Hi, an integrator wants a test cell for tablet-size panels. The first goes to one customer's site, and after that they expect about 40 cells a year. It's a cell built round a six-axis arm: an operator hands panels in at the front edge, the arm puts each one into one of six test stations and later hands it back. Panels are 136 × 211 mm, 1.5 to 6 mm thick and up to 0.5 kg. A panel has to end up in the same place in its station with nobody touching it, even if it's set down 2.5 mm off, and stay there during the test. The incoming panel must be able to stop part-way, because the integrator will read its code there. A small rack of the customer's own test pieces also goes in and out at the front, and people must be able to swap it by hand without tools.

The arm is rated for 3 kg including its tool, on an ISO 9409-1-31.5-4-M5 tool mount, as the integrator will change tools. The cell bolts to their stand with six M10 screws. Without stand, guard and control cabinet it may weigh 180 kg, which is what their hoist takes, and fill 1450 × 1400 mm of floor, counting anything that runs out at the front. The hall is clean and dry and has air at 6 bar. If the power fails, the arm must not come down.

We need to sell it at about 45,000 euro without the cabinet, so we build the arm ourselves. We're a machine builder with a small machining shop and two fitters. There is 25,000 euro of tooling money for the whole product, not per part.

## Design

**What the arm has to carry**

1. *Load case.* The tool comes to about 1 kg and a panel to 0.5 kg, but I size the arm for the full 3 kg, centred 60 mm beyond the flange. The links, with their drives, are estimated at 6 kg (upper arm), 3.5 kg (elbow), 3 kg (forearm) and 1 kg (wrist).

**Six stations inside one arm's reach**

2. *Two rows of three, with the arm between them.* At a pitch of 236 mm, a single line of six puts its end stations 590 mm aside. The wrist then reaches them only if the line runs within about 120 mm of the waist axis, and the middle stations would need the elbow folded to about 150°. With two rows, the wrist centre lies 294 to 446 mm from the waist axis when it lays a panel down. Links of 245 and 270 mm, on a shoulder 100 mm out, cover that. With a 1.5 mm panel, the tightest pose folds the elbow to 129.8°, within its ±135° range.

3. *Faces sloped at 60°.* On a level face a panel could lie anywhere in its 1 mm of play. On the slope, 0.87 of its weight (sin 60°) pulls it towards two lower locators. All locators have a lead-in 3 mm wide, for the 2.5 mm error. The faces look inward from both sides, which uses all six axes.

4. *Suction and fingers hold the panel.* Sixty holes of 2.5 mm at 0.8 bar pull with 295 mm² × 0.08 MPa = 24 N. Three fingers add at least 15 N each: 26 N from the cylinder at 1.3 bar, × 56.5/28 mm of lever, ÷ 3, less some friction. They close to 1.1 mm over the face and open to 16 mm, so panels of 1.5 to 6 mm fit. Pressed with 24 + 3 × 15 = 69 N, a panel resists at least 0.3 × 69 = 21 N sideways at a friction of 0.3. How hard the customer's test pushes has to be asked.

5. *An aluminium cell plate.* A 1300 × 1200 × 20 mm plate weighs 84 kg in 6061. In steel it would weigh 245 kg, over the whole cell's limit.

**Six joints for 3 kg**

6. *Strain wave units driven by belts.* With the motor in line, J2's 114 mm servo would stand 212 mm or more from the arm's middle. Beside the unit, on a belt, it lies across the shoulder, and the cover ends at 118 mm. With the arm stretched level:
   - J2: (6×0.11 + 3.5×0.245 + 3×0.375 + 1×0.545 + 3×0.66) × 9.81 = 51 N m, against 67 rated.
   - J3: (3×0.13 + 1×0.30 + 3×0.415) × 9.81 = 19 N m, against 40.
   - J5, and J4 with the wrist bent: (1×0.03 + 3×0.145) × 9.81 = 4.6 N m, against 7.8 and 16.
   - J6: 3 kg held 50 mm off centre gives 1.5 N m, against 5.3.
   - J1 lifts nothing. Its 137 N m peak turns about 4 kg m², so it reaches 250°/s in 0.13 s.

   The reducers set these limits, not the motors, except at J6: 50 W at 3000 rpm is 0.16 N m, × 50 × 70% = 5.6 N m, and its belt and mitre gears bring that just under the reducer's 5.4.

7. *J2 and J3 are held on both sides.* The unit's crossed roller bearing locates the link. A 50 × 65 × 7 mm bearing on a hollow trunnion supports the other side and floats endwise, so the two don't fight. The wiring goes through the trunnion.

8. *J6's motor sits in the forearm.* The wrist's band is 26 mm wide and the motor is 40 mm square. A belt, a cross shaft along the J5 axis and a pair of mitre gears bring the drive to the nose. J6 therefore turns when J5 moves, and the controller corrects for it.

9. *Brakes and end stops.* J1, J2, J3 and J5 have spring brakes. J2 to J5 stop on a hardened pin against rubber pads, and J1 on a sliding shoe between two rubber buffers. J6 has only the controller's limits.

10. *Wires inside, tool lines outside.* The loom rises through the hollow J1 and J4 units in plastic liners, with a free coil before each to take the twist. Tool air and signals pass J5 and J6 outside, in one service loop each.

**Three ways in at the front**

11. *One servo slide and two air slides.* Only the incoming panel must stop part-way, so only it gets a ball screw and servo. The return nest and the rack need just two end positions. Rodless air cylinders do that on the site's air for less money, which serves the price. An 8 mm sub-plate lifts each to the servo slide's height.

12. *The rack lifts off.* Its tray sits on two bullet-nosed pins, placed so that it fits one way only, and is held by three toggle latches.

**Making it 40 times a year**

- *Base, shoulder, upper arm, elbow, forearm:* A356 sand castings, milled and painted. The base alone would need a 25 kg block if milled from solid, and die-casting tools would use up the tooling money. Sand asks for 1° of draft, 2.5 mm of machining stock and cored rooms open to the outside.
- *Covers:* printed ABS, tumbled, filled and painted, so no moulds. Walls are 2.4 mm on most of them.
- *Wrist, gripper, fixtures and carriers:* milled 6061. Edge locators are acetal and fingers phenolic laminate, both gentle to the panels.
- *Motor plates, tabs and small panels:* mostly laser-cut steel, zinc plated. Slots in the motor plates give 4 mm of belt adjustment.
- *Shafts, trunnions and tool flange:* turned steel.
- *Bought:* servos, reducers, belts, pulleys, bearings, slides, cylinders, ejectors, cups, camera and connectors.

**Assembly and service**

1. Press the foot dowels into the cell plate and fit the buttons, then the shuttles and the six fixtures.
2. Build the arm on the bench from the base up. At J2 and J3 the link slides between its cheeks, the unit enters from one side, and its output screws go in through the opposite bore before the trunnion closes it.
3. Lay the lower loom before closing the base, and the upper loom before the wrist goes in.
4. Master each axis with a 3 mm pin through both links, then close the covers.
5. Set the arm on its dowels, fit four M8 screws, then the gripper and its lines.

The looms part at plugs under the upper arm's cover. A new J4 belt goes over these plugs, and a window under the elbow's user plate gives access to check its tension.

**Check against the brief**

- *Floor space, 1450 × 1400 mm:* met at 1300 × 1255 mm with the feed nest fully out.
- *Mass, 180 kg:* met on an estimate of 160 kg (plate 84, arm 37, fixtures 21, shuttles 17, gripper 1). To be weighed.
- *Payload, 3 kg:* met on the torques above; to be tested at speed.
- *Tool mount and six M10 screws:* met, with four M5 on a 31.5 mm circle, and six counterbored 11 mm holes in the cell plate.
- *Panel sizes:* met on the faces, which are 137 × 212 mm with the locators outside them, and by the two cups, which pull 2 × 24 = 48 N against a panel's 4.9 N; the arm's path is worked out for 1.5 mm panels, and is to be tested with 6 mm ones.
- *Seating from 2.5 mm off:* the 3 mm lead-in covers it at the fixtures and both nests; to be tested with real panels. The feed nest has side locators too, because a panel held only at its two ends could reach the arm more than 2.5 mm aside. At a station the cups let go and the arm backs off up the face before suction and fingers take hold, which would otherwise fix the panel wherever the cups have it. Along its length a panel keeps 1 mm of play, so there it is not met. Before release each station needs sprung locators at one end, with a lead-in wider than 3 mm because they stand further in. Their force has still to be worked out. At a friction of 0.3, a 0.5 kg panel needs 0.3 × (2.5 + 4.2) = 2.0 N to slide along. If that one is 6 mm thick, a 1.5 mm panel of the same material weighs 0.125 kg, and it slides down to the lower locators only if the springs press with less than (1.06 − 0.3 × 0.61) ÷ (2 × 0.3) = 1.5 N. One plain spring can't serve both, so tips that slide or roll more easily have to be tried.
- *Stop part-way; rack swap without tools:* met; the servo can stop anywhere on its 330 mm of travel, and the rack's latches open by hand.
- *Air at 6 bar:* met; the air slides give their 157 N at 5 bar.
- *Arm stays up without power:* not met until the parking move is written and tested. J2, J3 and J5 are braked, through their belts. Their brakes must hold 51 ÷ 160 = 0.32 N m, 19 ÷ 100 = 0.19 N m and 4.6 ÷ 80 = 0.06 N m, to be checked against their data sheets. J4 and J6 have none, so a bent wrist or an off-centre tool can turn them. Motors with brakes are too long there: J6's would run into J5's belt, and J4's into the upper arm. So the cabinet has a backup supply of 3 kVA and 2.7 kW, on which the arm is to back out slowly and park with its tool hanging straight down, where neither joint can let it fall. Even at their full 1200 W, the six motors take only 1200 ÷ 70% = 1.7 kW. An emergency stop cuts the amplifiers as well, so after one these two joints can still turn. That hazard stays open: before release both need a brake short enough to fit, perhaps on the driven side of their belts.
- *Price and tooling:* not costed. Sand castings, printed covers and air slides serve them. Quotes for parts and patterns must settle both before anything is ordered.
- *Two fitters, 40 cells a year:* not shown. That leaves at most 2 × 52 ÷ 40 = 2.6 fitter-weeks a cell; the hours for assembly and for our own machining have to be worked out.

Weak spots:
- The 129.8° elbow pose lies close to the 131° at which the controller stops it, so a longer tool may lose the near stations.
- The shoulder, elbow and forearm castings have thick places that feed poorly. The foundry must settle risers or chills before the first pour.
- The arm can swing past the plate's edge, so the integrator's guard has to allow for it. With this gripper it reaches 100 + 245 + 270 + 85 + 137 = 837 mm from the waist axis, so the controller has zones that keep it inside the 1450 × 1400 mm, and the manual asks the integrator for a guard strong enough to stop the loaded arm at full speed if they fail.

The model still lacks the sprung end locators, the brakes on J4 and J6, and the parking move on the backup supply: the parked pose of its work cycle leaves the tool 13° off straight down.

design.py (build123d, millimetres) builds the pieces and their assembly, and ends with product, the parts list, where each made piece names the folder of its shop programs. Its other words: bodies: what moves as one, the first standing still; joins: how the copies of a body hold; joints: a tree, each at 0 in the pose drawn; stops: copies that meet at the end of a range; loops: pins that close a linkage; couples: gears, screws, belts and cables; order: each copy with the way it comes from, and how far; show: about six seconds of the product at work; slings: cloth or cord fast to two bodies; yearly: how many are made in a year; spec: the ratings, loads, sizes and flows of such a product; drives: what moves each axis; tools: tool points with their payload; harnesses: wires and cables with their ends, holds and runs, cut to length. Part 1 of 5:

FILE: design.py
import math
from collections import defaultdict, namedtuple
from contextlib import contextmanager
from itertools import count, pairwise

from build123d import *


def polar(radius, angle, centre=(0, 0)):
    return centre[0] + radius * math.cos(math.radians(angle)), centre[1] + radius * math.sin(math.radians(angle))


def bolt_circle(diameter, number, start=0, centre=(0, 0)):
    return [polar(diameter / 2, start + 360 * k / number, centre) for k in range(number)]


def grid(xs, ys):
    return [(x, y) for x in xs for y in ys]


def pair(half, middle=0):
    return middle - half, middle + half


def moved(points, to=(0, 0), turn=0):
    return [polar(y, turn + 90, polar(x, turn, to)) for x, y in points]


ORIGIN = (0, 0)
SIDES = (1, -1)

# Metric screws
PITCH = {3: 0.5, 4: 0.7, 5: 0.8, 6: 1, 8: 1.25}
CLEAR = {3: 3.4, 4: 4.5, 5: 5.5, 6: 6.6, 8: 9}
SINK = {3: 6.2, 4: 7.8, 5: 9.5, 6: 11, 8: 14}
CAP_HEAD = {3: (5.5, 2.5), 4: (7, 3), 5: (8.5, 4), 6: (10, 5), 8: (13, 6)}  # ISO 4762: head, key
BUTTON_HEAD = {3: (5.7, 2), 4: (7.6, 2.5)}  # ISO 7380: head, key
LEAD_IN = 0.5

DRAFT, STOCK, RUN_OUT = 1, 2.5, 8  # degrees; machining stock; how far a cored room runs past a machined face

# The arm's axes. Each link has X forward and its belt on the +Y side; the loom runs on the -Y side.
J2_OUT, J2_UP, UPPER_ARM, FOREARM, WRIST = 100, 350, 245, 270, 85
POSE = {"J1": -173, "J2": -16.5, "J3": -112.5, "J4": 0, "J5": -38, "J6": -132}
# Inside these ranges the controller keeps the links apart with its zones: J2 below 155 with the elbow folded toward the base, and below 150 over the connector box
# (J1 beyond 110 either way); J3 within 131 with the forearm rolled up to 30, and within 127 beyond. With this gripper on, J5 stays within 95 toward the camera, and J6 within 180 to spare its lines. Another zone keeps the arm and its tool inside the cell's 1450 x 1400.
LIMITS = {"J1": (-175, 175), "J2": (-60, 165), "J3": (-135, 135), "J4": (-160, 160), "J5": (-120, 120), "J6": (-360, 360)}
J2_AT, J3_AT, J5_AT = (J2_OUT, J2_UP), (0, UPPER_ARM), (FOREARM, 0)

# Servo motors and their plates
MotorFace = namedtuple("MotorFace", "size pilot circle screw flange shaft shaft_length plate ear_along ear_across plug socket")
FACE_60 = MotorFace(60, 50, 70, 4, 6, 14, 25, 5, 8, 38, "Mini-Fit 2x3", (14.4, 10.2))
FACE_40 = MotorFace(40, 30, 46, 3, 5, 8, 20, 3, 7, 26, "Micro-Fit 2x3", (10.5, 7.4))
ENCODER_PLUG, ENCODER_SOCKET = "JST GH 6", (9.4, 4.8)
Servo = namedtuple("Servo", "name watts face stator brake encoder tail_sockets grams")
SERVO_400 = Servo("Servo 400 W", 400, FACE_60, 64, 30, 20, False, (760, 260, 400, 80))
SERVO_200 = Servo("Servo 200 W", 200, FACE_60, 47, 30, 20, False, (480, 170, 370, 80))
SERVO_100 = Servo("Servo 100 W", 100, FACE_40, 50, 0, 17.5, False, (280, 80, 0, 40))
SERVO_J5 = Servo("J5 servo", 50, FACE_40, 36, 34, 17.5, False, (190, 60, 220, 40))
SERVO_J6 = Servo("J6 servo", 50, FACE_40, 36, 0, 17.5, True, (195, 55, 0, 40))
SHAFT_FLAT, TENSION_TRAVEL = 0.5, 4
KEY, KEY_LENGTH, KEY_IN_SHAFT, KEY_IN_HUB, MOTOR_KEY_AT = 5, 12, 3, 2.3, 17.5  # DIN 6885 A, in every 14 shaft: 60 MPa on the pulley at the motor's peak of 3.8 N m

# Strain wave units. Each has a crossed roller bearing at its output and two ball bearings on its input shaft
Hollow = namedtuple("Hollow", "flange thick circle screw body depth face length bore shaft output out_holes out_screw dowel dowel_at input in_circle")
J1_UNIT = Hollow(115, 9, 102, 4, 90, 27.5, 21, 55.5, 29, 35, 76, bolt_circle(57, 12), 4, 4, polar(28.5, 15), 42, 35.5)
J4_UNIT = Hollow(84, 7, 74, 3, 64, 28.5, 20, 56.5, 19, 24, 54, [polar(20, a + b) for a in (90, 270) for b in (-30, -10, 10, 30)], 3, 3, (-20, 0), 32, 25.5)
HOLLOW_SCREWS, PULLEY_SCREWS = 12, 6
J1_LINER_WALL, J4_LINER_WALL, BARB, BARB_PLAY = 6, 4, 0.4, 0.3
Cup = namedtuple("Cup", "flange thick holes screw body face output out_holes out_screw out_depth dowel dowel_at spline shaft bearing")
WRIST_SCREWS = [polar(27.5, a + b) for a in (90, 270) for b in (-45, 0, 45)]
WRIST_OUTPUT = [polar(15, a + b) for a in (90, 180, 270) for b in pair(15)]  # six M3 hold 31 N m by friction
J2_UNIT = Cup(107, 10, bolt_circle(96, 10), 5, 86, 36, 63, bolt_circle(42, 8, 22.5), 8, 12, 4, (27, 0), 62.5, 14, (15, 24, 5))
J3_UNIT = Cup(93, 10, bolt_circle(82, 8, 22.5), 4, 72, 28, 52, bolt_circle(32, 8, 22.5), 6, 10, 4, (21, 0), 51, 14, (15, 24, 5))
WRIST_UNIT = Cup(62, 17, WRIST_SCREWS, 3, 0, 8, 40, WRIST_OUTPUT, 3, 6, 3, polar(15, 22.5), 35.5, 8, (8, 16, 5))
INPUT_COVER, INPUT_BOSS, BOSS_HIGH = 3, 30, 3.5  # the boss holds the outer input bearing, and centres the J6 unit in the wrist
OUTPUT_PROUD, OUTPUT_PILOT, DOWEL_PROUD = 2.5, 2, 4  # each output stands out of its housing into a recess of the link, and a dowel clocks it there
DOWEL_GRIP, DOWEL_END_ROOM = 0.02, 1  # no anvil reaches the back of a cup unit's output, so its dowel is pressed into the link and slides into the unit's pin hole
SEALS = {"J1": (J1_UNIT.body, 100, 4), "J2": (J2_UNIT.body, 94, 5), "J3": (J3_UNIT.body, 80, 5), "J5": (WRIST_UNIT.output, 47, 4)}  # shaft, bore, width

# Mastering: with an axis at zero, a gauge pin drops through reamed holes in both its links
ZERO_PIN = 3
ZERO_HOLES = {"J1": (80.5, 0), "J2": polar(46, 255), "J3": polar(46, 260), "J4": (-48.5, 0), "J5": polar(34.5, 20), "J6": (27.5, 0)}

# Hard stops of J2 to J5: a hardened pin runs in a groove. Half a degree past the range it meets a long pad of hard polyurethane (200 MPa), which stops
# the loaded arm from full speed before the links meet. J6 turns twice and has only the controller's limits.
#   axis   energy   squeeze         force    at the edge of the pin's seat
#   J2     12.4 J   3.2, 4.4 deg    7.7 kN   143 MPa
#   J3      5.8 J   3.1, 4.2 deg    3.7 kN   107 MPa
#   J4      1.1 J   1.4, 2.2 deg    1.5 kN   135 MPa
#   J5      0.9 J   2.1, 3.9 deg    0.9 kN   115 MPa
# All
Pad = namedtuple("Pad", "name long wide high")
LARGE_PAD, ROLL_PAD, WRIST_PAD = Pad("Stop pad", 14, 10.5, 8), Pad("Roll stop pad", 4.5, 4.8, 5), Pad("Wrist stop pad", 14, 7, 4)
Stop = namedtuple("Stop", "radius angle pin length pad layers")  # the pin's place and size; the pads that lie on each other at each end
HARD_STOPS = {"J2": Stop(42, 37.5, 12, 45, LARGE_PAD, 2), "J3": Stop(42, 90, 12, 26, LARGE_PAD, 1), "J4": Stop(37, 270, 6, 18, ROLL_PAD, 1), "J5": Stop(31, 180, 8, 10, WRIST_PAD, 1)}
STOP_MARGIN, STOP_PLAY = 0.5, 0.5  # degrees, mm
BLOCK_RADII, BLOCK_ARC, BLOCK_FOOT, BLOCK_SCREWS = (32.5, 42), 37, 3, bolt_circle(J4_UNIT.circle, HOLLOW_SCREWS)[2:5]  # J4's groove ends in a block on the unit's flange

# Hard stop of J1: a dog under the turntable meets a shoe, which slides in a track of the base against a buffer of 17 x 12 x 94, 108 N/mm (50 MPa).
# The 39 J of the loaded arm at full reach and speed squeeze it by 27 mm, with 2.9 kN. The shoe only pushes, and lifts off the other buffer;
# a keeper ring on the unit's flange holds all three down in the track. All
TRACK_RADII, TRACK_FLOOR, BUFFER_HIGH = (58, 77), 166.8, 12
SHOE_ARC, BUFFER_ARC, BUFFER_PRELOAD, ABUTMENT_ARC = 16, 80, 0.5, 16  # degrees; the shoe's to each side
KEEPER_RADII, KEEPER_THICK = (46, 65), 1.5
BLADE_RADII, BLADE_ARC, BLADE_HIGH = (66, 74), (180 - LIMITS["J1"][1] - STOP_MARGIN) / 2, 5.5
DOG_RADII, DOG_ARC, DOG_THICK, DOG_SEAT, DOG_SCREWS = (60, 74), 17, 8, 4.5, [polar(67, a) for a in pair(11)]

# Belts of 3 mm pitch
Belt = namedtuple("Belt", "teeth motor driven width centres")
BELTS = {"J1": Belt(130, 40, 60, 9, 119.6), "J2": Belt(120, 40, 40, 9, 120), "J3": Belt(137, 40, 40, 9, 145.5),
         "J4": Belt(66, 24, 40, 6, 50.4), "J5": Belt(124, 24, 24, 6, 150), "J6": Belt(94, 24, 24, 6, 105)}
BELT_PITCH, BELT_BACK, BELT_LAND, BELT_TOOTH = 3, 0.8, 0.38, 1.1
PULLEY_RIM, PULLEY_FLANGE, PULLEY_PILOT = 1.2, 0.8, 2.5
MITRE_TEETH, MITRE_FRONT, MITRE_BACK, MITRE_BORE, MITRE_HUB, MITRE_SCREW = 16, 7, 15, 6, 13, 10.5
SUPPORT_BEARING, SHAFT_BEARING = (50, 65, 7), (8, 16, 5)  # bore, outside, width
GRIP, LIGHT_GRIP, SLIDING = 0.01, 0.005, 0.02  # interference of a pressed ring, on a k5 seat; play of a ring that floats, and of a pilot
BEARING_FLOAT, SHAFT_FLOAT, PINION_BEARING, PINION_BEARING_AT = 1, 0.3, (8, 19, 6), 19
PINION_SOCKET, SOCKET_SPAN, SOCKET_DEPTH, SOCKET_SCREWS_AT = 16, (31, 43.5), 10, 39.5  # the pinion shaft's end that takes the J6 unit's input shaft

# Base
FOOT, FOOT_THICK, FOOT_PAD, FOOT_CORNER = 192, 16, 18, 13
FOOT_BOLTS, FOOT_DOWELS = grid(pair(80), pair(80)), grid([80], pair(58))
BARREL, BARREL_TOP, BASE_WALL = 170, 184, 8
BOX_REAR, BOX_HALF, BOX_SEAM, BOX_TOP = -170, 71, 129, 166
FLAT_REAR, EAR_FRONT, EAR_TOP, EAR_SCREWS = -31, 47, 181, [(-37, 172), (38, 171)]
EAR_HOLE = (0, 167)
J1_SEAT, J1_MOTOR_SEAT, J1_MOTOR, LEDGE = 170, 119.5, (-BELTS["J1"].centres, 0), 11
BOTTOM_SEAT, BOTTOM_THICK = 4, 1.5
BRIDGE_X, BRIDGE_HALF, BRIDGE_SEAT = -40, 71, 9.5  # the loom is tied to a bar across the open bottom
BOTTOM_SCREWS = grid([58.5], pair(58.5)) + grid([-28], pair(78)) + grid([-140], pair(56))
BOX_SCREWS = grid([-165.5], pair(24)) + grid([-79], pair(54))
PANEL, PANEL_THICK, PANEL_GASKET, SQUEEZED, PANEL_SCREWS = (-66, 66, 14, 106), 2, 1.5, 0.8, grid((-52, 0, 52), (22, 100))
PANEL_WINDOW = (-62, 62, 34, 95, 9)  # the wired connector plate passes through it, and a new J1 belt over the plate
EARTH_STUD, PANEL_EARTH, EARTH_RING, LOCK_WASHER, EARTH_NUT = (-125, 53), (0, 84), 0.8, (4.1, 7.6, 0.9), (4, 7, 3.2)
Socket = namedtuple("Socket", "at thread contacts")  # the two differ in shell, gender and insert, so neither takes the other's cable
SOCKETS, AIR_INLET = {"Signal": Socket((-41, 56), 28, 32), "Power": Socket((41, 56), 36, 37)}, (37, 88)
BOARD_AT, BOARD_SIZE, BOARD_HOLES, BOARD_SPACER = (-123, -48), (72, 30), grid(pair(29), [0]), 12
BOARD_THICK, BOARD_INLET, BOARD_OUTLET, BOARD_CELLS = 1.6, (-12, 2), (-21.5, -8), (-3, 2)  # pin 1 of its three sockets
PACK_AT, PACK, PACK_EAR = (-123, 48), (52, 31, 16), 2  # the backup battery

# Shoulder
TURNTABLE, TURNTABLE_Z = 174, (185, 204)
SHOULDER_HALF, SHOULDER_FACE, WALL = 68, 88, 8
SHOULDER_SIDE = [(-70, 200), (-70, 283), (-49, 300), (-22, 316), (0, 323), (34, 324), (54, 312), (54, 200)]
SHOULDER_FACET, FACET_SCREW_Z, TURNTABLE_SCREW = [(-70, 39), (-48, SHOULDER_HALF)], 262, (-34, -73.5)
CHEEK_SLOPE, CHEEK_MOTOR_R, CHEEK_J2_R, CHEEK_WAIST_R = 37.5, 55, 57, 70
J2_MOTOR = polar(-BELTS["J2"].centres, CHEEK_SLOPE, J2_AT)
CHEEK_SCREWS = grid([0], pair(49.5)) + grid([70], pair(36.5))  # the J2 unit's flange fills its lobe, so the upper pair stands at the waist
LID_SEAT, LID_HALF, LID_SCREWS = 302, 60, grid((-32, 42), pair(52))
SHOULDER_FLOOR, J2_WINDOW = 198, 66
HOOD_HOLES, HOOD_SCREW = grid([-42], (216, 240)), (0, 266)
COVER_WALL, COVER_LUG, LID_LUG = 2.4, 6, 3.6
SHOULDER_COVER = [(0, 0), (16, 0.5), (28, 3.5), (30, 6)]  # height, inset
Clip = namedtuple("Clip", "bore reach band wide screw")
LOOM_CLIP, HOSE_CLIP = Clip(12, 13, 1.2, 10, 4), Clip(6, 8.5, 1.2, 10, 4)
FOREARM_CLIP, WRIST_CLIP, RAIL_CLIP = Clip(9.5, 10, 1.2, 10, 3), Clip(8, 10, 0.4, 6, 3), Clip(8, 9.5, 1.2, 10, 4)
SHOULDER_CLIP, ARM_CLIP, SHOULDER_TAB, ARM_TAB, TAB_SKEW = (62, 0), (0, 186), (48, -10), (-10, 141), 15

# Upper arm
ARM_HALF, ARM_BARREL, ARM_DEPTH, CROTCH = 66, 104, 45, 138
SCOOP, SCOOP_HALF, SCOOP_R, WINDOW_CORNER = 22, 44, 24, 10  # a bevel across both edges of the crotch; the motor's window is filled behind it
FORK_INSIDE, FORK_FLOOR, FORK_FACE, FORK_START, FORK_HALF, FORK_R = 72, 82, 90, 62, 50, 54
J3_MOTOR = (0, UPPER_ARM - BELTS["J3"].centres)
ARM_SCREWS = grid(pair(46.5), [126]) + grid(pair(50.3), [250])
ARM_COVER, ARM_RECESS = [(0, 0), (12, 2), (20, 5.5), (22, 8)], 26
TRUNNION_FLANGE, TRUNNION_THICK, TRUNNION_PILOT, TRUNNION_REACH = 86, 4, 66, 30  # the support bearing passes through the pilot's bore
TRUNNION_SCREWS = bolt_circle(76, 4, 45)
TRUNNION_SEATS, TRUNNION_BOSS, LOOM_TRAY_END = {"J2": 96, "J3": FORK_FACE}, 105, 179  # the cheeks are thick here, to seat the stop pins
STOP_WALL = 20  # the upper arm's wall under its stop groove
J2_WALL, J3_WALL = 10, 7  # under the output screws' heads

# Elbow; its hump is on the -Z side
ELBOW_REAR, ELBOW_FRONT, ELBOW_HALF, ELBOW_HIGH, HUMP_HALF, HUMP = -66, 63, 54, 47, 44, 77
ELBOW_CAP_DEPTH, ELBOW_CAP_BEVEL, ELBOW_BOSS, HUMP_END, HUMP_LAND = 26, 1.5, 70.5, 26, (10, 1.5)
ELBOW_CAP_SCREWS = grid(pair(36), [-70]) + grid(pair(42), [35])
J4_SEAT, J4_MOTOR_SEAT, J4_MOTOR = 44, -3, (0, -BELTS["J4"].centres)
ELBOW_TAB, ELBOW_EARTH, TAB_LENGTH, TAB_THICK = (-29, 38), (-45, 6), 40, 3
USER_PLATE, USER_PLATE_AT, USER_PLATE_THICK, USER_SCREWS = 60, -6, 1.5, grid(pair(25), pair(25))

# Forearm and wrist
FOREARM_START, COLLAR_END, FOREARM_FACE, FOREARM_HIGH = J4_SEAT + J4_UNIT.face, 70, 37.5, 42
FORK_ROOT, WRIST_GAP, WRIST_R, BAND_HALF = 195, 32.5, 38, 13
J5_MOTOR, J6_MOTOR = (FOREARM - BELTS["J5"].centres, 0), (FOREARM - BELTS["J6"].centres, 0)
FOREARM_SCREWS = grid((79, 187), pair(37))
COLLAR_HIGH, ZERO_MARK = 46, (3, 1)  # J4's zero mark: width, depth
PILOT_RING, FOREARM_EARTH, FOREARM_CLIP_SCREW, CLIP_NUT = 62, (160, 34.5), (116, 0), (3, 5.5, 2.4)
FOREARM_COVER, FOREARM_BULGE, BULGE_END = [(0, 0), (6, 1), (15, 8)], 23, 178
RIB_KNEE, RIB_END, RIB_WIDE, GUSSET = 104, 148, 8, 15
HATCH_SCREWS, HATCH_THICK = grid(pair(9), pair(27.5)), 2
TOOL_SOCKET, TOOL_AIR, TOOL_TAB, PORT_WALL = (152, 2), (168, 22), (187, 12), 9
FITTING_RISE, FITTING_REACH = 6, 14  # elbow fittings for 4 mm hose
J5_SEAT, NOSE_START, NOSE_END = 20, 40, 48
HUB_START, HUB_END, HUB_LIP, HUB_SCREWS = 12, 37, 3, bolt_circle(43.5, 4, 45)
WRIST_BELT = 45.2
BRACKET_THICK, BRACKET_ARC, BRACKET_WIDE, BRACKET_CLIP = 1.5, 54, 12, 47.5  # it carries the wrist clip's screw out beyond the tool flange
ISO_FLANGE = bolt_circle(31.5, 4, 45)  # ISO 9409-1-31.5-4-M5
ISO_PILOT, ISO_RECESS, ISO_PIN = 40, 20, (0, 31.5 / 2)
*FLANGE_SCREWS, FLANGE_DOWEL = [(y, x) for x, y in (*WRIST_UNIT.out_holes, WRIST_UNIT.dowel_at)]  # the output's holes as seen from the tool, between the M5 holes
FLANGE_SEAT = -5

# Gripper; Z points away from the flange
ADAPTER_THICK, COLUMN_HALF, COLUMN_THICK, COLUMN_END = 8, 19, 12, 80
COLUMN_SCREWS, RAIL_SCREWS = grid(pair(14.5), [0]), pair(7)
COLUMN_HOLES, RAIL_HOLES = grid(pair(12), (26, 40, 54)), (-32, 45)  # spare threads
RAIL_X, RAIL_Y, RAIL_LEVELS, RAIL_THICK = (-48, 62), (-22, -6), (20, 60), 12
CUPS, CUP_BAR_THICK, CUP_REACH = grid(pair(35), [3]), 8, 137
SIDE_PLATE_THICK, CAMERA_PLATE_THICK, CAMERA_SCREWS, CAMERA, CAMERA_Y = 8, 11, grid([-2], (6, 38)), 29, -4
CAMERA_CAP, CAMERA_SEAM = (22, 3), 2  # the capped service socket on its back, and the seam of its back cover
GUIDE_THICK, REAR_GUIDE_X, PICKUP_SCREWS, EJECTOR_INLET, EJECTOR_PORT = 8, 26, grid([0], (32, 48)), (0, 58), (25, 7)

# Cell plate
PLATE_X, PLATE_Y, PLATE_THICK, ROBOT_AT = 1300, 1200, 20, (0, 165)
WIDE_OPENINGS = grid(pair(564), [-538]) + grid(pair(516), [-330])
OPENINGS = grid((-109, 49, 216), [-21]) + grid((-315, 136), [-410]) + grid(pair(554), [176])
STAND_HOLES = [(-620, 570), (217, 570), (-620, -588), (620, -90), (620, 570), (620, -588)]
SPARE_HOLES = (grid(pair(635), (-410, -197, 18, 231)) + grid((192, 408), [586]) + grid([298], (-217, -323, -430, -537)) + grid([316], (-388, -580))
               + grid([-264], (-357, -549)) + [(-413, -404), (413, -404), (436, -465)])
CLIP_HOLES = grid((-315, 136), (-374, -383))
DATUM_HOLES, FIXTURE_DATUM = grid([-149], (-578, -389)) + grid((76, 277), [-565]), (84, -77)  # for the pins against which the stations are set
RETURN_HOSE_HOLE = (-102, -512)
BUTTONS, BUTTON_THREAD, BUTTON_DEPTH, BUTTON_WALL = grid((-435, -349, 435), [-530]), 22, 9, 5

# Vacuum plates
NEST, NEST_CORNER, NEST_THICK = (137, 212), 10, 10
SUCTION_HOLES = grid([16 * k - 36 for k in range(6)], [16 * k - 72 for k in range(10)])
FACE_SCREWS = grid(pair(58.5), (-69, 0, 69)) + grid(pair(33), pair(90))
FACE_DOWELS, SENSOR_HOLE = [(-58, 96), (58, -96)], (-60, 21)
NEST_SENSOR, SENSOR_TAIL = 8, -5.5  # its barrel, and its end behind the back plate
BACK_SCREWS, VACUUM_PORT = grid((-50, 56), pair(77.5)), (-20, 56)
CHAMBER, CHAMBER_DEPTH, GASKET_THICK = (-42, 50, -78, 78), 2, 2.5
LOCATOR_WIDE, LOCATOR_THICK, LOCATOR_HIGH, LOCATOR_LEAD_IN = 10, 6, 27, (3, 5)
END_LOCATORS, SIDE_LOCATORS = pair(38), pair(52)

# Fixtures; X points to the arm
FIXTURES = [(449, -190), (487, 46), (449, 282)]
FIXTURE_FOOT, FIXTURE_THICK = (156, 212), 10
FIXTURE_BOLTS = grid((-57, -14), pair(97)) + grid([48], pair(53))
FIXTURE_WINDOW = (36, 70, -22, 0)
FACE_SLOPE, FACE_FOOT = 60, (4.5, 52)
SUPPORT_Y, SUPPORT_THICK, SUPPORT_REAR, SUPPORT_SCREWS = 77.5, 15, -77, (-62, -10)
POST_Y, POST_THICK, POST_FOOT, POST_SCREWS = 90.5, 15, 8, pair(17)
CLAMP_AXIS, CLAMP_SQUARE, CLAMP_JOURNAL, CLAMP_TILT = (44, 81), 12, 6, 45
FINGERS, FINGER_THICK, FINGER_ROOT, TIE_ROD, TIE_ROD_D = (-68, 0, 68), 14, 10, (24, 7), 6
FINGER_BACK, GROOVE_FLOOR = 19, 11
CRANK_Y, CRANK_THICK, CYLINDER_STROKE, CYLINDER_SIZE, CYLINDER_X = -32, 12, 30, 29, (-50, 10)
CYLINDER_SCREWS = [(-42, CRANK_Y - 11), (2, CRANK_Y + 11)]
CYLINDER_PORTS, CYLINDER_PORT_Y = (-42, 0), -12
UNIT_PORTS, UNIT_BOTTOM = {"gauge": -7, "cable": 4, "supply": 15, "close": 31, "open": 44, "vacuum": 57}, 92
STOP_SCREWS = grid((52, 70), [14])
STRAP_Z, STRAP_HIGH, STRAP_THICK, STRAP_SEAT = 112, 38, 8, -72
STRAP_SCREWS, EJECTOR_SCREWS, SWITCH_SCREWS, UNIT_FACE = pair(11, STRAP_Z), grid((-2, 56), [STRAP_Z]), grid([-58], (-54, -38)), STRAP_SEAT - STRAP_THICK
REED_LENGTH, REED_HIGH, REED_SCREW, REED_SLIDE = 18, 4, (-6, 0), 28
CLAMP_SWITCHES = grid(pair(CYLINDER_STROKE / 2, -21), [CRANK_Y + 5])  # a reed switch in a slot of each cylinder, over each end of its stroke

# Shuttles
SLIDE_FRONT, CARRIAGE_TOP, CARRIER_THICK, CARRIAGE_SCREWS = -598, 54, 10, grid(pair(22), pair(30))
FEED_X, FEED_AT, FEED_RUN, FEED_REAR, FEED_CARRIAGE = -187, -225, (-586, -165), -105, 90
FEED_BOLTS, FEED_SENSORS = grid(pair(12), (-592, -150)), grid([FEED_X + 50.5], (-525, -472, -308))
CARRIAGE_HALF, VANE, VANE_THICK, VANE_SCREWS = 38, (10, 30, 16, 42), 2, grid(pair(5.5, 20), [37.5])
SENSOR_LEADS = moved(FEED_SENSORS, (-11, 0))
RETURN_X, RETURN_AT, RACK_X, RACK_AT = 30, -518, 231, -231
AIR_RUN, AIR_REAR, AIR_CARRIAGE, AIR_BOLTS = (-566, -127), -95, 96, grid(pair(24), (-592, -101))
AIR_PORTS, AIR_CUSHION, AIR_HALF = [(0, 22), (14, 18)], grid((-7, 1), [31]), 29
SHUTTLE_SWITCHES = grid((AIR_RUN[0] + AIR_CARRIAGE / 2, AIR_RUN[1] - AIR_CARRIAGE / 2), [14])  # in a slot of the cylinder's far side
SWITCH_LEADS = [(-47, y) for y, _ in SHUTTLE_SWITCHES]
SUB_PLATE, SUB_THICK, SUB_BOLTS, SUB_DOWEL = (-42.5, 42.5, -610, -85), 8, grid(pair(36), (-547, -356, -165)), (34, -560)
BAR, BAR_THICK, BAR_PITCH, BAR_COUNT, BAR_POST, BAR_SCREWS = (186, 21), 8, 34, 6, 26, pair(86)
SIDE_BAR_X, TRAY, TRAY_THICK, TRAY_DOWELS = -91, (194, 208), 8, [(-60, -68), (60, 56)]  # the tray fits one way only
TRAY_HOLES = grid([0], pair(81))
TRAY_PIN, PIN_SHANK, PIN_LAND, PIN_NOSE = 5, 9, 2, 7  # a short land, so that a tilted tray cannot wedge
LATCHES = [((-82, -TRAY[1] / 2), 0), ((TRAY[0] / 2, -76), 90), ((TRAY[0] / 2, 76), 90)]
KEEPER = (0, (CARRIER_THICK + TRAY_THICK) / 2)  # the screw in the tray's edge on whose head a latch's bail pulls
CHAIN_WIDE, CHAIN_HIGH, CHAIN_R = 26, 18, 32
Chain = namedtuple("Chain", "x lower bend upper floor")  # its lower end, bend and upper end along the slide; the level that it lies on
CHAIN_TRAY_GAP, CHAIN_TRAY_THICK = 2, 3
FEED_CHAIN = Chain(-314, -340, -126, -160, 0)
RETURN_CHAIN = Chain(-73, -625, -425, -452, CHAIN_TRAY_GAP + CHAIN_TRAY_THICK)  # its lower run rests on a tray that travels with the shuttle, clear of the plate
CHAIN_BAR, CHAIN_POST_X, CHAIN_CLIP, CLIP_SPACER = 12, -19, (-2.5, -15), (4.2, 8, 4)  # the spacer lifts a clip to the chain's centre line
BAR_TOP_SCREWS, BAR_FOOT_SCREWS, BAR_FOOT, BAR_CLIP = grid([0], (-10, 0)), grid([0], (18, 34)), 7, (-5, 27)
TOW_SCREWS = [(0, 8), (2, 22)]  # from the return chain's moving end; the second holds a clip inside the end link, on a spacer that pegs the link


# Sketches and features that the pieces share. Points are (y, z) across "x", (x, z) across "y" and (x, y) across "z".
AXES = {"x": Vector(1, 0, 0), "y": Vector(0, 1, 0), "z": Vector(0, 0, 1)}


def level(axis, at):
    return {"x": Plane.YZ.offset(at), "y": Plane.XZ.offset(-at), "z": Plane.XY.offset(at)}[axis]


def on(axis, at, point=ORIGIN, way=1, turn=0):
    """A frame on a face: its Z along the axis (or against it), its X turned in the face."""
    plane = level(axis, at)
    origin = plane.from_local_coords(point)
    return Location(Plane(origin, x_dir=plane.from_local_coords(polar(1, turn, point)) - origin, z_dir=AXES[axis] * way))


def rect(x0, x1, y0, y1, radius=0):
    return outline([(x0, y0), (x1, y0), (x1, y1), (x0, y1)], radius)


def centred(width, height, radius=0, at=ORIGIN):
    return rect(*pair(width / 2, at[0]), *pair(height / 2, at[1]), radius)


def outline(points, radius=0):
    """A polygon with rounded corners; a third number on a point is that corner's own radius."""
    if sum(a[0] * b[1] - b[0] * a[1] for a, b in zip(points, points[1:] + points[:1])) < 0:
        points = points[::-1]
    with BuildSketch() as sketch:
        Polygon(*[p[:2] for p in points], align=None)
        for x, y, *own in points:
            if r := own[0] if own else radius:
                fillet(sketch.vertices().sort_by_distance((x, y, 0))[0], r)
    return sketch.sketch


def symmetric(half, radius=0):
    return outline(half + [(-p[0], *p[1:]) for p in half[::-1]], radius)


def discs(diameter, points=(ORIGIN,)):
    with BuildSketch() as sketch:
        with Locations(*points):
            Circle(diameter / 2)
    return sketch.sketch


def slots(length, width, points, turn=0):
    with BuildSketch() as sketch:
        with Locations(*points):
            SlotOverall(length, width, rotation=turn)
    return sketch.sketch


def sector(inner, outer, start, end, radius=0):
    """A piece of a ring between two angles."""
    with BuildSketch() as sketch:
        with BuildLine():
            near, far = (CenterArc(ORIGIN, r, start, end - start) for r in (inner, outer))
            Line(near @ 0, far @ 0)
            Line(near @ 1, far @ 1)
        make_face()
        if radius:
            fillet(sketch.vertices(), radius)
    return sketch.sketch


def pad(sketch, axis, start, end, mode=Mode.ADD, taper=0):
    extrude(level(axis, start) * sketch, amount=abs(end - start), dir=AXES[axis] * math.copysign(1, end - start), taper=taper, mode=mode)


def pocket(sketch, axis, start, end):
    pad(sketch, axis, start, end, Mode.SUBTRACT)


def holes(diameter, points, axis, start, end):
    pocket(discs(diameter, points), axis, start, end)


def tapped(size, points, axis, face, reach):
    """Blind threads for screws that enter by reach (its sign is the way in), drilled four pitches deeper."""
    holes(size, points, axis, face, face + reach + math.copysign(4 * PITCH[size], reach))


def sunk(size, points, axis, face, seat, end):
    """Counterbored holes for cap screws whose heads bear at seat."""
    holes(SINK[size], points, axis, face, seat)
    holes(CLEAR[size], points, axis, seat, end)


def turned(profile, frame=Location(), mode=Mode.ADD):
    """A body of revolution about the frame's Z, from (diameter, z) corners."""
    revolve(frame * Location(Plane.XZ) * outline([(d / 2, z) for d, z in profile]), Axis.Z.located(frame), mode=mode)


def seat_bore(diameter, point, axis, mouth, end):
    """A bore with its lead-in chamfer."""
    depth = abs(end - mouth)
    turned([(0, 0), (diameter + 2 * LEAD_IN, 0), (diameter, LEAD_IN), (diameter, depth), (0, depth)], on(axis, mouth, point, math.copysign(1, end - mouth)), Mode.SUBTRACT)


def blend(sections, axis, mode=Mode.ADD):
    loft([level(axis, at) * sketch.face() for at, sketch in sections], ruled=True, mode=mode)


def parted(sketch, axis, up, down=None):
    """A solid that tapers both ways from the mould's parting, which lies at 0 across the axis."""
    behind, before = (down or up, up)[::round(level(axis, 0).z_dir.dot(AXES[axis]))]
    with BuildPart() as solid:
        extrude(sketch, amount=behind, taper=DRAFT)
        mirror(about=Plane.XY, mode=Mode.REPLACE)
        extrude(sketch, amount=before, taper=DRAFT)
    return level(axis, 0) * solid.part


def stop_pin(axis, centre):
    return polar(HARD_STOPS[axis].radius, HARD_STOPS[axis].angle, centre)


def stop_pin_hole(axis, centre, start, end, across="y"):
    """The pin slides in with retaining compound, so it strains no wall."""
    holes(HARD_STOPS[axis].pin + SLIDING, [stop_pin(axis, centre)], across, start, end)


def link_turn(axis):
    """With the arm straight, the elbow's X lies along the upper arm's Z."""
    return -90 if axis == "J3" else 0


def stop_ends(axis):
    """The angles in the link at which the pin touches the two pads."""
    return [HARD_STOPS[axis].angle + link_turn(axis) + limit + way * STOP_MARGIN for limit, way in zip(LIMITS[axis], (-1, 1))]


def stop_depth(axis):
    return HARD_STOPS[axis].layers * HARD_STOPS[axis].pad.high


def stop_way(axis):
    """The groove, which ends behind the pads."""
    stop, (start, end) = HARD_STOPS[axis], stop_ends(axis)
    beyond = math.degrees((stop.pad.long - STOP_PLAY / 2) / stop.radius)
    with BuildSketch() as groove:
        with BuildLine(mode=Mode.PRIVATE):
            middle = CenterArc(ORIGIN, stop.radius, start - beyond, end - start + 2 * beyond)
        SlotArc(middle, stop.pin + STOP_PLAY)
    return groove.sketch


def stop_groove(axis, across, face):
    pocket(stop_way(axis), across, face, face - math.copysign(stop_depth(axis), face))


def waist_track():
    return sector(*TRACK_RADII, *pair(SHOE_ARC + BUFFER_ARC, 180), 3.5)


def dog_outline(play=0):
    return sector(DOG_RADII[0] - play, DOG_RADII[1] + play, *pair(DOG_ARC + play), 3.5)


def link_dowel_hole(unit):
    return unit.dowel - DOWEL_GRIP if isinstance(unit, Cup) else unit.dowel + SLIDING


def output_seat(unit, axis, face, way, wall):
    """The recess that centres a link on a unit's output, and the hole for the output's dowel. The link lies toward way."""
    seat_bore(unit.output + SLIDING, ORIGIN, axis, face - way * OUTPUT_PILOT, face)
    holes(link_dowel_hole(unit), [unit.dowel_at], axis, face, face + way * wall)


def zero_hole(axis, across, start, end, centre=ORIGIN, turn=0):
    holes(ZERO_PIN + SLIDING, moved([ZERO_HOLES[axis]], centre, turn), across, start, end)


def hexagon(across_flats):
    return outline(bolt_circle(across_flats / math.cos(math.radians(30)), 6))


def ears(face):
    return grid(pair(face.ear_along), pair(face.ear_across))


def on_cheek(points):
    return moved(points, J2_MOTOR, CHEEK_SLOPE)


def cheek_outline(inset=0):
    """The shoulder's cheek: a lobe round the motor at the origin, a lobe round J2 and a hollow waist."""
    span, near, far = BELTS["J2"].centres, CHEEK_MOTOR_R + CHEEK_WAIST_R, CHEEK_J2_R + CHEEK_WAIST_R
    x = (span ** 2 + near ** 2 - far ** 2) / (2 * span)
    a = polar(CHEEK_MOTOR_R - inset, math.degrees(math.acos(x / near)))
    b = polar(CHEEK_J2_R - inset, math.degrees(math.acos((x - span) / far)), (span, 0))
    waist = math.sqrt(near ** 2 - x ** 2) - CHEEK_WAIST_R - inset
    with BuildSketch() as sketch:
        with BuildLine():
            ThreePointArc(a, (inset - CHEEK_MOTOR_R, 0), (a[0], -a[1]))
            ThreePointArc((a[0], -a[1]), (x, -waist), (b[0], -b[1]))
            ThreePointArc((b[0], -b[1]), (span + CHEEK_J2_R - inset, 0), b)
            ThreePointArc(b, (x, waist), a)
        make_face()
    return sketch.sketch


def nosed(tail, centre, radius, heading):
    """A half circle that looks along heading, closed by the corners of tail."""
    a, b = polar(radius, heading - 90, centre), polar(radius, heading + 90, centre)
    with BuildSketch() as sketch:
        with BuildLine():
            ThreePointArc(a, polar(radius, heading, centre), b)
            Polyline(b, *[p[:2] for p in tail], a)
        make_face()
        for x, y, r in tail:
            if r:
                fillet(sketch.vertices().sort_by_distance((x, y, 0))[0], r)
    return sketch.sketch


def fork_outline(inset=0):
    half, start = FORK_HALF - inset, FORK_START + inset
    return nosed([(-half, start + 0.5, 30 - inset), (0, start - 0.5, 0), (half, start + 0.5, 30 - inset)], J3_AT, FORK_R - inset, 90)


def forearm_outline(start, inset=0):
    high = FOREARM_HIGH - inset
    return nosed([(FORK_ROOT, high, 0), (start, high, 0), (start, -high, 0), (FORK_ROOT, -high, 0)], J5_AT, WRIST_R - inset, 0)


def elbow_section(inset=0, hump=HUMP):
    half, high, crest = ELBOW_HALF - inset, ELBOW_HIGH - inset, HUMP_HALF - inset
    return symmetric([(half - 10, high), (half, high - 10), (half + 0.7, 0, 0), (half, 14 - high), (crest + 0.6, 4 - high), (crest, inset + 5 - hump),
                      (crest - 3.5, inset + HUMP_LAND[1] - hump), (crest - HUMP_LAND[0], inset - hump, 0)], 2)


def bottom_outline(grow=0):
    with BuildSketch() as sketch:
        Circle(88 + grow)
        add(rect(-163 - grow, 0, -62 - grow, 62 + grow, 8 + grow))
    return sketch.sketch


def screw_notches(size, points, top):
    """Holes in a side cover's rim, each under a notch for the screw's head that is open to the outside."""
    holes(CLEAR[size], points, "z", 0, top)
    pocket(slots(SINK[size] + 16, SINK[size], [(x, y + math.copysign(8, y)) for x, y in points], 90), "z", COVER_LUG, top)


# The arm's castings: each is a body with draft, less a cored room, and is then machined
def base_body():
    half, radius = FOOT / 2, BARREL / 2
    with BuildPart() as body:
        pad(symmetric([(half, -half, FOOT_CORNER), (half + 1.7, 0), (half, half, FOOT_CORNER)]), "z", 0, FOOT_PAD + 3)
        with BuildPart(mode=Mode.INTERSECT):
            pad(outline([(-half, 0), (half, 0), (half, FOOT_THICK - 0.5), (0, FOOT_THICK + 1.2), (-half, FOOT_THICK - 0.5)]), "x", *pair(half + 2))
            for x, y in grid(SIDES, SIDES):  # a pad at each corner
                pad(rect(x * (half - 32), x * (half + 4), 4, FOOT_PAD + 2), "y", y * (half - 32), y * half, taper=DRAFT)
        add(parted(rect(-20, 20, -5, 10.5), "y", half + 2.5))  # datum lugs
        turned([(0, 0), (BARREL + 8, 0), (BARREL + 8, FOOT_THICK + 2), (BARREL, FOOT_THICK + 7), (BARREL, BARREL_TOP), (0, BARREL_TOP)])
        add(parted(rect(FLAT_REAR - 1.5, 0, 8, EAR_TOP - 5), "y", radius - 0.2))
        add(parted(outline([(FLAT_REAR - 2, 148), (EAR_FRONT + 1.5, 159), (EAR_FRONT + 1.5, EAR_TOP + 1.5), (FLAT_REAR - 2, EAR_TOP + 1.5)]), "y", radius + 2))  # ears
        add(parted(discs(18, EAR_SCREWS[:1]), "y", radius + 3))
        pad(rect(BOX_REAR, -20, 0, BOX_SEAM), "y", *pair(BOX_HALF))
        for x, y in FOOT_BOLTS[:2]:  # niches beside the rear bolts
            turned([(0, FOOT_PAD + 2.2), (23, FOOT_PAD + 2.2), (21, 34), (16, 42), (0, 42)], Pos(x, y), Mode.SUBTRACT)
        pocket(centred(400, 400), "z", 0, -10)
    return body.part


def base_room():
    room, inside, ledge = BARREL - 2 * BASE_WALL, BOX_HALF - BASE_WALL, J1_MOTOR_SEAT - LEDGE
    neck, rear = J1_UNIT.body - 2 * STOCK, BOX_REAR + BASE_WALL
    with BuildPart() as core:
        turned([(0, -RUN_OUT), (room, -RUN_OUT), (room, J1_SEAT - 16), (room - 8, J1_SEAT - 12), (neck, J1_SEAT - 12), (neck, J1_SEAT + STOCK), (room - 2, J1_SEAT + STOCK),
                (room - 2, BARREL_TOP + RUN_OUT), (0, BARREL_TOP + RUN_OUT)])
        pad(rect(rear, -30, -inside, inside, 6), "z", 14, ledge)
        pad(rect(rear + 6, -30, -48, 48, 6), "z", -RUN_OUT, 14)
        pad(rect(rear, -30, -33, 33, 4), "z", ledge, BOX_SEAM + 14)  # between the motor's ledges, and the belt's way
        pad(rect(rear, -86, -inside, inside, 10), "z", J1_MOTOR_SEAT + STOCK, BOX_SEAM + 14)
        for side in SIDES:  # abutments of the J1 buffers
            middle = 180 + side * (SHOE_ARC + BUFFER_ARC + ABUTMENT_ARC / 2)
            pocket(sector(TRACK_RADII[0] - 2, room / 2, *pair(ABUTMENT_ARC / 2 + 3, middle)), "z", J1_SEAT, TRACK_FLOOR + BUFFER_HIGH - 0.5)
    return core.part


def j1_seat():
    return discs(J1_UNIT.flange + 3)


def bridge_notch():
    return slots(2 * BRIDGE_HALF + 11, 11, [(BRIDGE_X, 0)], 90)


def motor_bay():
    return rect(BOX_REAR + BASE_WALL + 1, -87, *pair(BOX_HALF - BASE_WALL - 1), 9)


def make_base():
    unit, ear = J1_UNIT, BARREL / 2 + 1
    with BuildPart() as base:
        add(base_body())
        add(base_room(), mode=Mode.SUBTRACT)
        pocket(j1_seat(), "z", J1_SEAT, BARREL_TOP)
        seat_bore(unit.body + 0.02, ORIGIN, "z", J1_SEAT, J1_SEAT - 12)
        holes(unit.screw, bolt_circle(unit.circle, HOLLOW_SCREWS), "z", J1_SEAT, J1_SEAT - 12)
        pocket(waist_track(), "z", TRACK_FLOOR, BARREL_TOP)
        zero_hole("J1", "z", BARREL_TOP, BARREL_TOP - 7)
        pocket(motor_bay(), "z", J1_MOTOR_SEAT, BOX_SEAM)
        holes(4, moved(ears(FACE_60), J1_MOTOR) + [EARTH_STUD], "z", J1_MOTOR_SEAT, J1_MOTOR_SEAT - LEDGE)
        holes(3, moved(BOARD_HOLES, BOARD_AT) + moved(BOARD_HOLES, PACK_AT), "z", J1_MOTOR_SEAT, J1_MOTOR_SEAT - LEDGE)
        tapped(3, BOX_SCREWS, "z", BOX_SEAM, -6)
        holes(16, FOOT_BOLTS, "z", FOOT_PAD, FOOT_PAD + 2)
        holes(CLEAR[8], FOOT_BOLTS, "z", 0, FOOT_PAD)
        holes(6.02, FOOT_DOWELS, "z", 0, FOOT_PAD)
        pocket(bottom_outline(0.5), "z", 0, BOTTOM_SEAT)
        tapped(3, BOTTOM_SCREWS, "z", BOTTOM_SEAT, 4.5)
        pocket(bridge_notch(), "z", BOTTOM_SEAT, BRIDGE_SEAT)
        tapped(4, grid([BRIDGE_X], pair(BRIDGE_HALF)), "z", BRIDGE_SEAT, 7)
        for side in SIDES:
            holes(11, EAR_SCREWS, "y", side * ear, side * (ear + 2))
            tapped(5, EAR_SCREWS, "y", side * ear, -side * 8)
            tapped(4, [EAR_HOLE], "y", side * (ear + 1), -side * 5)
        pocket(rect(*PANEL_WINDOW), "x", BOX_REAR, BOX_REAR + BASE_WALL + 3)
        holes(4, PANEL_SCREWS, "x", BOX_REAR, BOX_REAR + BASE_WALL)
    return base.part


def shoulder_hood(inset=0):
    (x0, y0), (x1, y1) = SHOULDER_FACET
    with BuildPart() as hood:
        with BuildSketch() as side:
            add(outline([(x, z, 14) if z > TURNTABLE_Z[1] else (x, z - inset) for x, z in SHOULDER_SIDE]))
            if inset:
                offset(amount=-inset)
        add(parted(side.sketch, "y", SHOULDER_HALF - inset))
        for way in SIDES:
            corners = [(2 * x0 - x1, 2 * y0 - y1), (2 * x1 - x0, 2 * y1 - y0), (2 * x0 - x1, 2 * y1 - y0)]
            pocket(outline([(x + 1.3 * inset, way * y) for x, y in corners]), "z", 0, J2_UP)
    return hood.part


def facet_screws():
    (x0, y0), (x1, y1) = SHOULDER_FACET
    return [Location(Plane(((x0 + x1) / 2, way * (y0 + y1) / 2, FACET_SCREW_Z), z_dir=(y0 - y1, way * (x1 - x0), 0))) for way in SIDES]


def trunnion_boss():
    """With a pad for the loom's clip"""
    with BuildSketch() as boss:
        add(discs(TRUNNION_BOSS, [(BELTS["J2"].centres, 0)]))
        add(rect(SHOULDER_CLIP[0] - 6, BELTS["J2"].centres, -4, LOOM_CLIP.reach + 7, 3))
        fillet(boss.vertices().filter_by_position(Axis.X, SHOULDER_CLIP[0], BELTS["J2"].centres), 8.5)
    return Pos(*J2_MOTOR) * Rot(0, 0, CHEEK_SLOPE) * boss.sketch

def shoulder_body():
    low, high = TURNTABLE_Z
    with BuildPart() as body:
        pad(discs(TURNTABLE), "z", low, high + 2)
        pad(outline([(-90, low), (90, low), (90, high), (0, high + 1.6), (-90, high)]), "x", -90, 90, Mode.INTERSECT)
        add(shoulder_hood())
        for side in SIDES:
            blend([(side * y, Pos(*J2_MOTOR) * Rot(0, 0, CHEEK_SLOPE) * cheek_outline(inset)) for y, inset in ((SHOULDER_HALF, -0.4), (SHOULDER_FACE, 0))], "y")
        pad(trunnion_boss(), "y", -SHOULDER_FACE, -TRUNNION_SEATS["J2"], taper=DRAFT)
    return body.part


def shoulder_room():
    with BuildPart() as core:
        add(shoulder_hood(WALL))
        for x, y in LID_SCREWS:  # bosses
            pocket(centred(32, 20, 4, (x + math.copysign(11, x), y + math.copysign(4, y))), "z", LID_SEAT - 11, LID_SEAT + STOCK)
        pad(rect(-60, 60, *pair(LID_HALF)), "z", LID_SEAT + STOCK, J2_UP - 15)
        pad(discs(70), "z", LID_SEAT - 20, LID_SEAT + STOCK)  # lets the driver reach the J1 screws
        pad(centred(J2_WINDOW, J2_WINDOW, 8, J2_MOTOR), "y", *pair(SHOULDER_FACE + RUN_OUT))
        pad(discs(TRUNNION_PILOT - 2 * STOCK, [J2_AT]), "y", 0, -TRUNNION_SEATS["J2"] - RUN_OUT)
    return core.part


def make_shoulder():
    face, unit, (low, high), boss = J1_SEAT + J1_UNIT.face, J1_UNIT, TURNTABLE_Z, -TRUNNION_SEATS["J2"]
    with BuildPart() as shoulder:
        add(shoulder_body())
        add(shoulder_room(), mode=Mode.SUBTRACT)
        pocket(rect(-90, 90, *pair(LID_HALF)), "z", LID_SEAT, J2_UP)
        holes(4, LID_SCREWS, "z", LID_SEAT, LID_SEAT - 11)
        for side in SIDES:
            tapped(4, on_cheek(CHEEK_SCREWS), "y", side * SHOULDER_FACE, -side * 7)
            tapped(3, HOOD_HOLES, "y", side * SHOULDER_HALF, -side * 4)
        tapped(4, moved(ears(FACE_60), J2_MOTOR), "y", SHOULDER_FACE, -7)
        seat_bore(J2_UNIT.body + 0.02, J2_AT, "y", SHOULDER_FACE, SHOULDER_HALF)
        tapped(J2_UNIT.screw, moved(J2_UNIT.holes, J2_AT), "y", SHOULDER_FACE, -10)
        seat_bore(TRUNNION_PILOT, J2_AT, "y", boss, -SHOULDER_HALF)
        tapped(4, moved(TRUNNION_SCREWS, J2_AT, HARD_STOPS["J2"].angle) + on_cheek(moved([(0, LOOM_CLIP.reach)], SHOULDER_CLIP)), "y", boss, 8)
        tapped(4, on_cheek([SHOULDER_TAB]), "y", -SHOULDER_FACE, 8)
        stop_pin_hole("J2", J2_AT, boss, -SHOULDER_HALF)
        zero_hole("J2", "y", boss, -SHOULDER_HALF, J2_AT)
        zero_hole("J1", "z", low, high + 2)
        seat_bore(SEALS["J1"][1], ORIGIN, "z", low, face - OUTPUT_PILOT)
        output_seat(unit, "z", face, 1, high - face)
        holes(unit.shaft + 2, [ORIGIN], "z", face, face + 2)
        holes(unit.bore - 2, [ORIGIN], "z", face, high)
        holes(unit.bore + 7, [ORIGIN], "z", SHOULDER_FLOOR + 1, high)
        sunk(unit.out_screw, unit.out_holes, "z", high, SHOULDER_FLOOR, face)
        pocket(dog_outline(0.05), "z", low, low + DOG_THICK)
        tapped(4, DOG_SCREWS, "z", low + DOG_THICK, 6.5)
        holes(5, [TURNTABLE_SCREW], "z", low, high + 2)
        holes(5, [HOOD_SCREW], "x", SHOULDER_SIDE[0][0], SHOULDER_SIDE[0][0] + WALL + 1)
        with Locations(*facet_screws()):
            Hole(2, WALL + 2)
    return shoulder.part


def arm_outline(inset=0, top=CROTCH):
    with BuildSketch() as sketch:
        Circle(ARM_BARREL / 2 - inset)
        add(symmetric([(ARM_DEPTH - inset, 0, 0), (ARM_DEPTH - inset, top, 16)]))
        fillet(sketch.vertices().filter_by_position(Axis.Y, 10, 40), 40)
    return sketch.sketch


def upper_arm_body():
    with BuildPart() as body:
        pad(arm_outline(), "y", *pair(ARM_HALF))
        fillet(body.faces().filter_by(Axis.Y).edges(), 3)
        pad(fork_outline() & rect(*pair(ARM_DEPTH - 3), 0, CROTCH - 1, 13), "y", *pair(FORK_INSIDE))
        for side in SIDES:
            pad(fork_outline(), "y", side * FORK_INSIDE, side * FORK_FACE)
            with Locations((side * (ARM_DEPTH + 114), 0, CROTCH - 6)):  # scoops that clear the forearm
                Sphere(120, rotation=(0, 0, 90), mode=Mode.SUBTRACT)
            bevel = Pos(side * (ARM_DEPTH - SCOOP / 2), 0, CROTCH - SCOOP / 2) * Rot(0, side * 45, 0)
            extrude(bevel * Location(Plane.YZ) * rect(*pair(SCOOP_HALF + SCOOP_R), 0, 3 * SCOOP_R, SCOOP_R), amount=SCOOP, both=True, mode=Mode.SUBTRACT)
    return body.part


def upper_arm_room():
    half, (bottom, top) = FACE_60.size / 2 + 1.5, pair((FACE_60.size + TENSION_TRAVEL) / 2 + 1, J3_MOTOR[1] + 0.5)
    with BuildPart() as core:
        pad(arm_outline(WALL, J3_MOTOR[1]), "y", 14 - ARM_HALF, SHOULDER_FACE - J2_UNIT.face - J2_WALL - 1)
        fillet(core.faces().filter_by(Axis.Y).edges(), 3)
        pad(rect(-half, half, bottom, top, 7), "y", *pair(FORK_FACE + RUN_OUT))
        for side in SIDES:  # the motor's fluted corners leave room for these
            pocket(outline([(side * half, top), (side * (half - WINDOW_CORNER), top), (side * half, top - WINDOW_CORNER)]), "y", *pair(ARM_HALF))
        pocket(discs(ARM_BARREL + 2), "y", -ARM_HALF, STOP_WALL - ARM_HALF)
        pad(discs(SUPPORT_BEARING[1] - 4 - 2 * STOCK), "y", 0, -ARM_HALF - RUN_OUT)
    return core.part


def fork_tray(side):
    """The pocket for the J3 belt, or the shorter one for the loom; it narrows beside the cover's lower screws."""
    half, screw = FORK_HALF - 4.5, ARM_SCREWS[0][1]
    flank = [(half, FORK_START + 4.5, 25), (half, screw - 8, 6), (half - 3.5, screw - 3, 4), (half - 3.5, screw + 4, 4), (half, screw + 12, 6)]
    if side < 0:
        return symmetric(flank + [(half, LOOM_TRAY_END, 6)])
    return nosed([(-x, z, r) for x, z, r in flank[::-1]] + flank, J3_AT, J3_UNIT.flange / 2 + 0.5, 90)


def make_upper_arm():
    output, (_, outside, wide) = SHOULDER_FACE - J2_UNIT.face, SUPPORT_BEARING
    with BuildPart() as arm:
        add(upper_arm_body())
        add(upper_arm_room(), mode=Mode.SUBTRACT)
        for side in SIDES:
            pocket(fork_tray(side), "y", side * FORK_FLOOR, side * FORK_FACE)
            tapped(3, ARM_SCREWS, "y", side * FORK_FACE, -side * 6)
        tapped(4, moved(ears(FACE_60), J3_MOTOR, 90), "y", FORK_FLOOR, -7)
        seat_bore(SEALS["J2"][1], ORIGIN, "y", ARM_HALF, ARM_HALF - SEALS["J2"][2])
        holes(J2_UNIT.body + 3, [ORIGIN], "y", ARM_HALF, output + OUTPUT_PILOT)
        output_seat(J2_UNIT, "y", output, -1, J2_WALL + 1)
        sunk(J2_UNIT.out_screw, J2_UNIT.out_holes, "y", output - J2_WALL - 1, output - J2_WALL, output)
        seat_bore(outside + SLIDING, ORIGIN, "y", -ARM_HALF, wide + BEARING_FLOAT - ARM_HALF)
        holes(outside - 4, [ORIGIN], "y", -ARM_HALF, 0)
        stop_groove("J2", "y", -ARM_HALF)
        zero_hole("J2", "y", -ARM_HALF, 7 - ARM_HALF)
        seat_bore(J3_UNIT.body + 0.02, J3_AT, "y", FORK_FLOOR, FORK_INSIDE)
        holes(J3_UNIT.screw, moved(J3_UNIT.holes, J3_AT), "y", FORK_FLOOR, FORK_INSIDE)
        seat_bore(TRUNNION_PILOT, J3_AT, "y", -FORK_FACE, -FORK_INSIDE)
        tapped(4, moved(TRUNNION_SCREWS, J3_AT) + moved([(LOOM_CLIP.reach, 0)], ARM_CLIP), "y", -FORK_FACE, 8)
        holes(4, [ARM_TAB], "y", -FORK_FLOOR, -FORK_INSIDE)
        stop_pin_hole("J3", J3_AT, -FORK_FACE, -FORK_INSIDE)
        zero_hole("J3", "y", -FORK_FACE, -FORK_INSIDE, J3_AT)
    return arm.part


def elbow_body():
    with BuildPart() as body:
        pad(elbow_section(), "x", ELBOW_REAR, ELBOW_FRONT)
        pocket(outline([(HUMP_END, -HUMP), (ELBOW_FRONT, -HUMP), (ELBOW_FRONT, -ELBOW_HIGH - 1)]), "y", *pair(ELBOW_HALF))
        for side in SIDES:
            turned([(0, 40), (88, 40), (92, ELBOW_HALF - 1), (2 * FORK_R, ELBOW_BOSS - 4), (2 * FORK_R, ELBOW_BOSS), (0, ELBOW_BOSS)], on("y", 0, way=side))
    return body.part


def j4_motor_pads():
    return slots(25, 11, grid(pair(FACE_40.ear_across), J4_MOTOR[1:]), 90)


def elbow_room():
    end = J4_SEAT - 10
    with BuildPart() as core:
        pad(symmetric([(36, 40), (36, 29), (46, 29), (46, -30), (37, -39), (37, -64), (30, -64), (30, -72)], 3), "x", ELBOW_REAR - RUN_OUT, end)
        pocket(outline([(HUMP_END - 3, -72), (end, -72), (end, -63)]), "y", *pair(ELBOW_HALF))
        for y, z in (ELBOW_TAB, ELBOW_EARTH):  # lugs for the tie tab and the earth screw
            pocket(rect(y - 12, y + 6, *pair(6, z), 3), "x", ELBOW_REAR - RUN_OUT, ELBOW_REAR + 14)
        for side in SIDES:  # ledges for the J4 motor plate
            pocket(rect(side * 20, side * 48, -HUMP, -36), "x", J4_MOTOR_SEAT + 1.5, J4_MOTOR_SEAT + 8)
        pocket(j4_motor_pads(), "x", J4_MOTOR_SEAT - STOCK, J4_MOTOR_SEAT + 2)
        pad(discs(J4_UNIT.body - 2 * STOCK), "x", end, ELBOW_FRONT)
        pad(discs(J4_UNIT.flange + 1 - 2 * STOCK), "x", J4_SEAT + STOCK, ELBOW_FRONT + RUN_OUT)
        pad(discs(SUPPORT_BEARING[1] - 4 - 2 * STOCK), "y", 0, -ELBOW_BOSS - RUN_OUT)
    return core.part


def belt_window():
    """Under the user plate, to pluck the J4 belt"""
    return centred(38, 38, 7, (USER_PLATE_AT, 0))


def make_elbow():
    output, (_, outside, wide), unit = FORK_FLOOR - J3_UNIT.face, SUPPORT_BEARING, J4_UNIT
    with BuildPart() as elbow:
        add(elbow_body())
        add(elbow_room(), mode=Mode.SUBTRACT)
        holes(unit.flange + 1, [ORIGIN], "x", ELBOW_FRONT, J4_SEAT)
        seat_bore(unit.body + 0.02, ORIGIN, "x", J4_SEAT, J4_SEAT - 10)
        holes(unit.screw, bolt_circle(unit.circle, HOLLOW_SCREWS), "x", J4_SEAT, J4_SEAT - 10)
        pocket(j4_motor_pads(), "x", J4_MOTOR_SEAT - STOCK, J4_MOTOR_SEAT)
        holes(3, moved(ears(FACE_40), J4_MOTOR, 90), "x", J4_MOTOR_SEAT, J4_MOTOR_SEAT + 8)
        tapped(4, ELBOW_CAP_SCREWS + [ELBOW_TAB, ELBOW_EARTH], "x", ELBOW_REAR, 7)
        zero_hole("J4", "x", ELBOW_FRONT, ELBOW_FRONT - 7)
        seat_bore(SEALS["J3"][1], ORIGIN, "y", ELBOW_BOSS, ELBOW_BOSS - SEALS["J3"][2])
        holes(J3_UNIT.body + 3, [ORIGIN], "y", ELBOW_BOSS, output + OUTPUT_PILOT)
        output_seat(J3_UNIT, "y", output, -1, J3_WALL + 1)
        sunk(J3_UNIT.out_screw, J3_UNIT.out_holes, "y", output - J3_WALL - 1, output - J3_WALL, output)
        seat_bore(outside + SLIDING, ORIGIN, "y", -ELBOW_BOSS, TRUNNION_REACH + wide + BEARING_FLOAT - TRUNNION_SEATS["J3"])
        holes(outside - 4, [ORIGIN], "y", -ELBOW_BOSS, -34)
        stop_groove("J3", "y", -ELBOW_BOSS)
        zero_hole("J3", "y", -ELBOW_BOSS, 7 - ELBOW_BOSS, turn=link_turn("J3"))
        pocket(belt_window(), "z", -HUMP, -70)
        holes(3, moved(USER_SCREWS, (USER_PLATE_AT, 0)), "z", -HUMP, -70)
    return elbow.part


def forearm_body():
    with BuildPart() as body:
        pad(forearm_outline(FOREARM_START), "y", *pair(FOREARM_FACE))
        pad(symmetric([(42, COLLAR_HIGH), (53, 35), (53.7, 0, 0), (53, -35), (42, -COLLAR_HIGH)], 3), "x", FOREARM_START, COLLAR_END)
        pad(discs(PILOT_RING), "x", FOREARM_START, FOREARM_START - OUTPUT_PILOT)
        turned([(0, -1), (62, -1), (50, 3.5), (22, 9), (0, 9)], on("z", -FOREARM_HIGH, (FORK_ROOT + 2, 0)), Mode.SUBTRACT)  # scoop at the fork's root
    return body.part
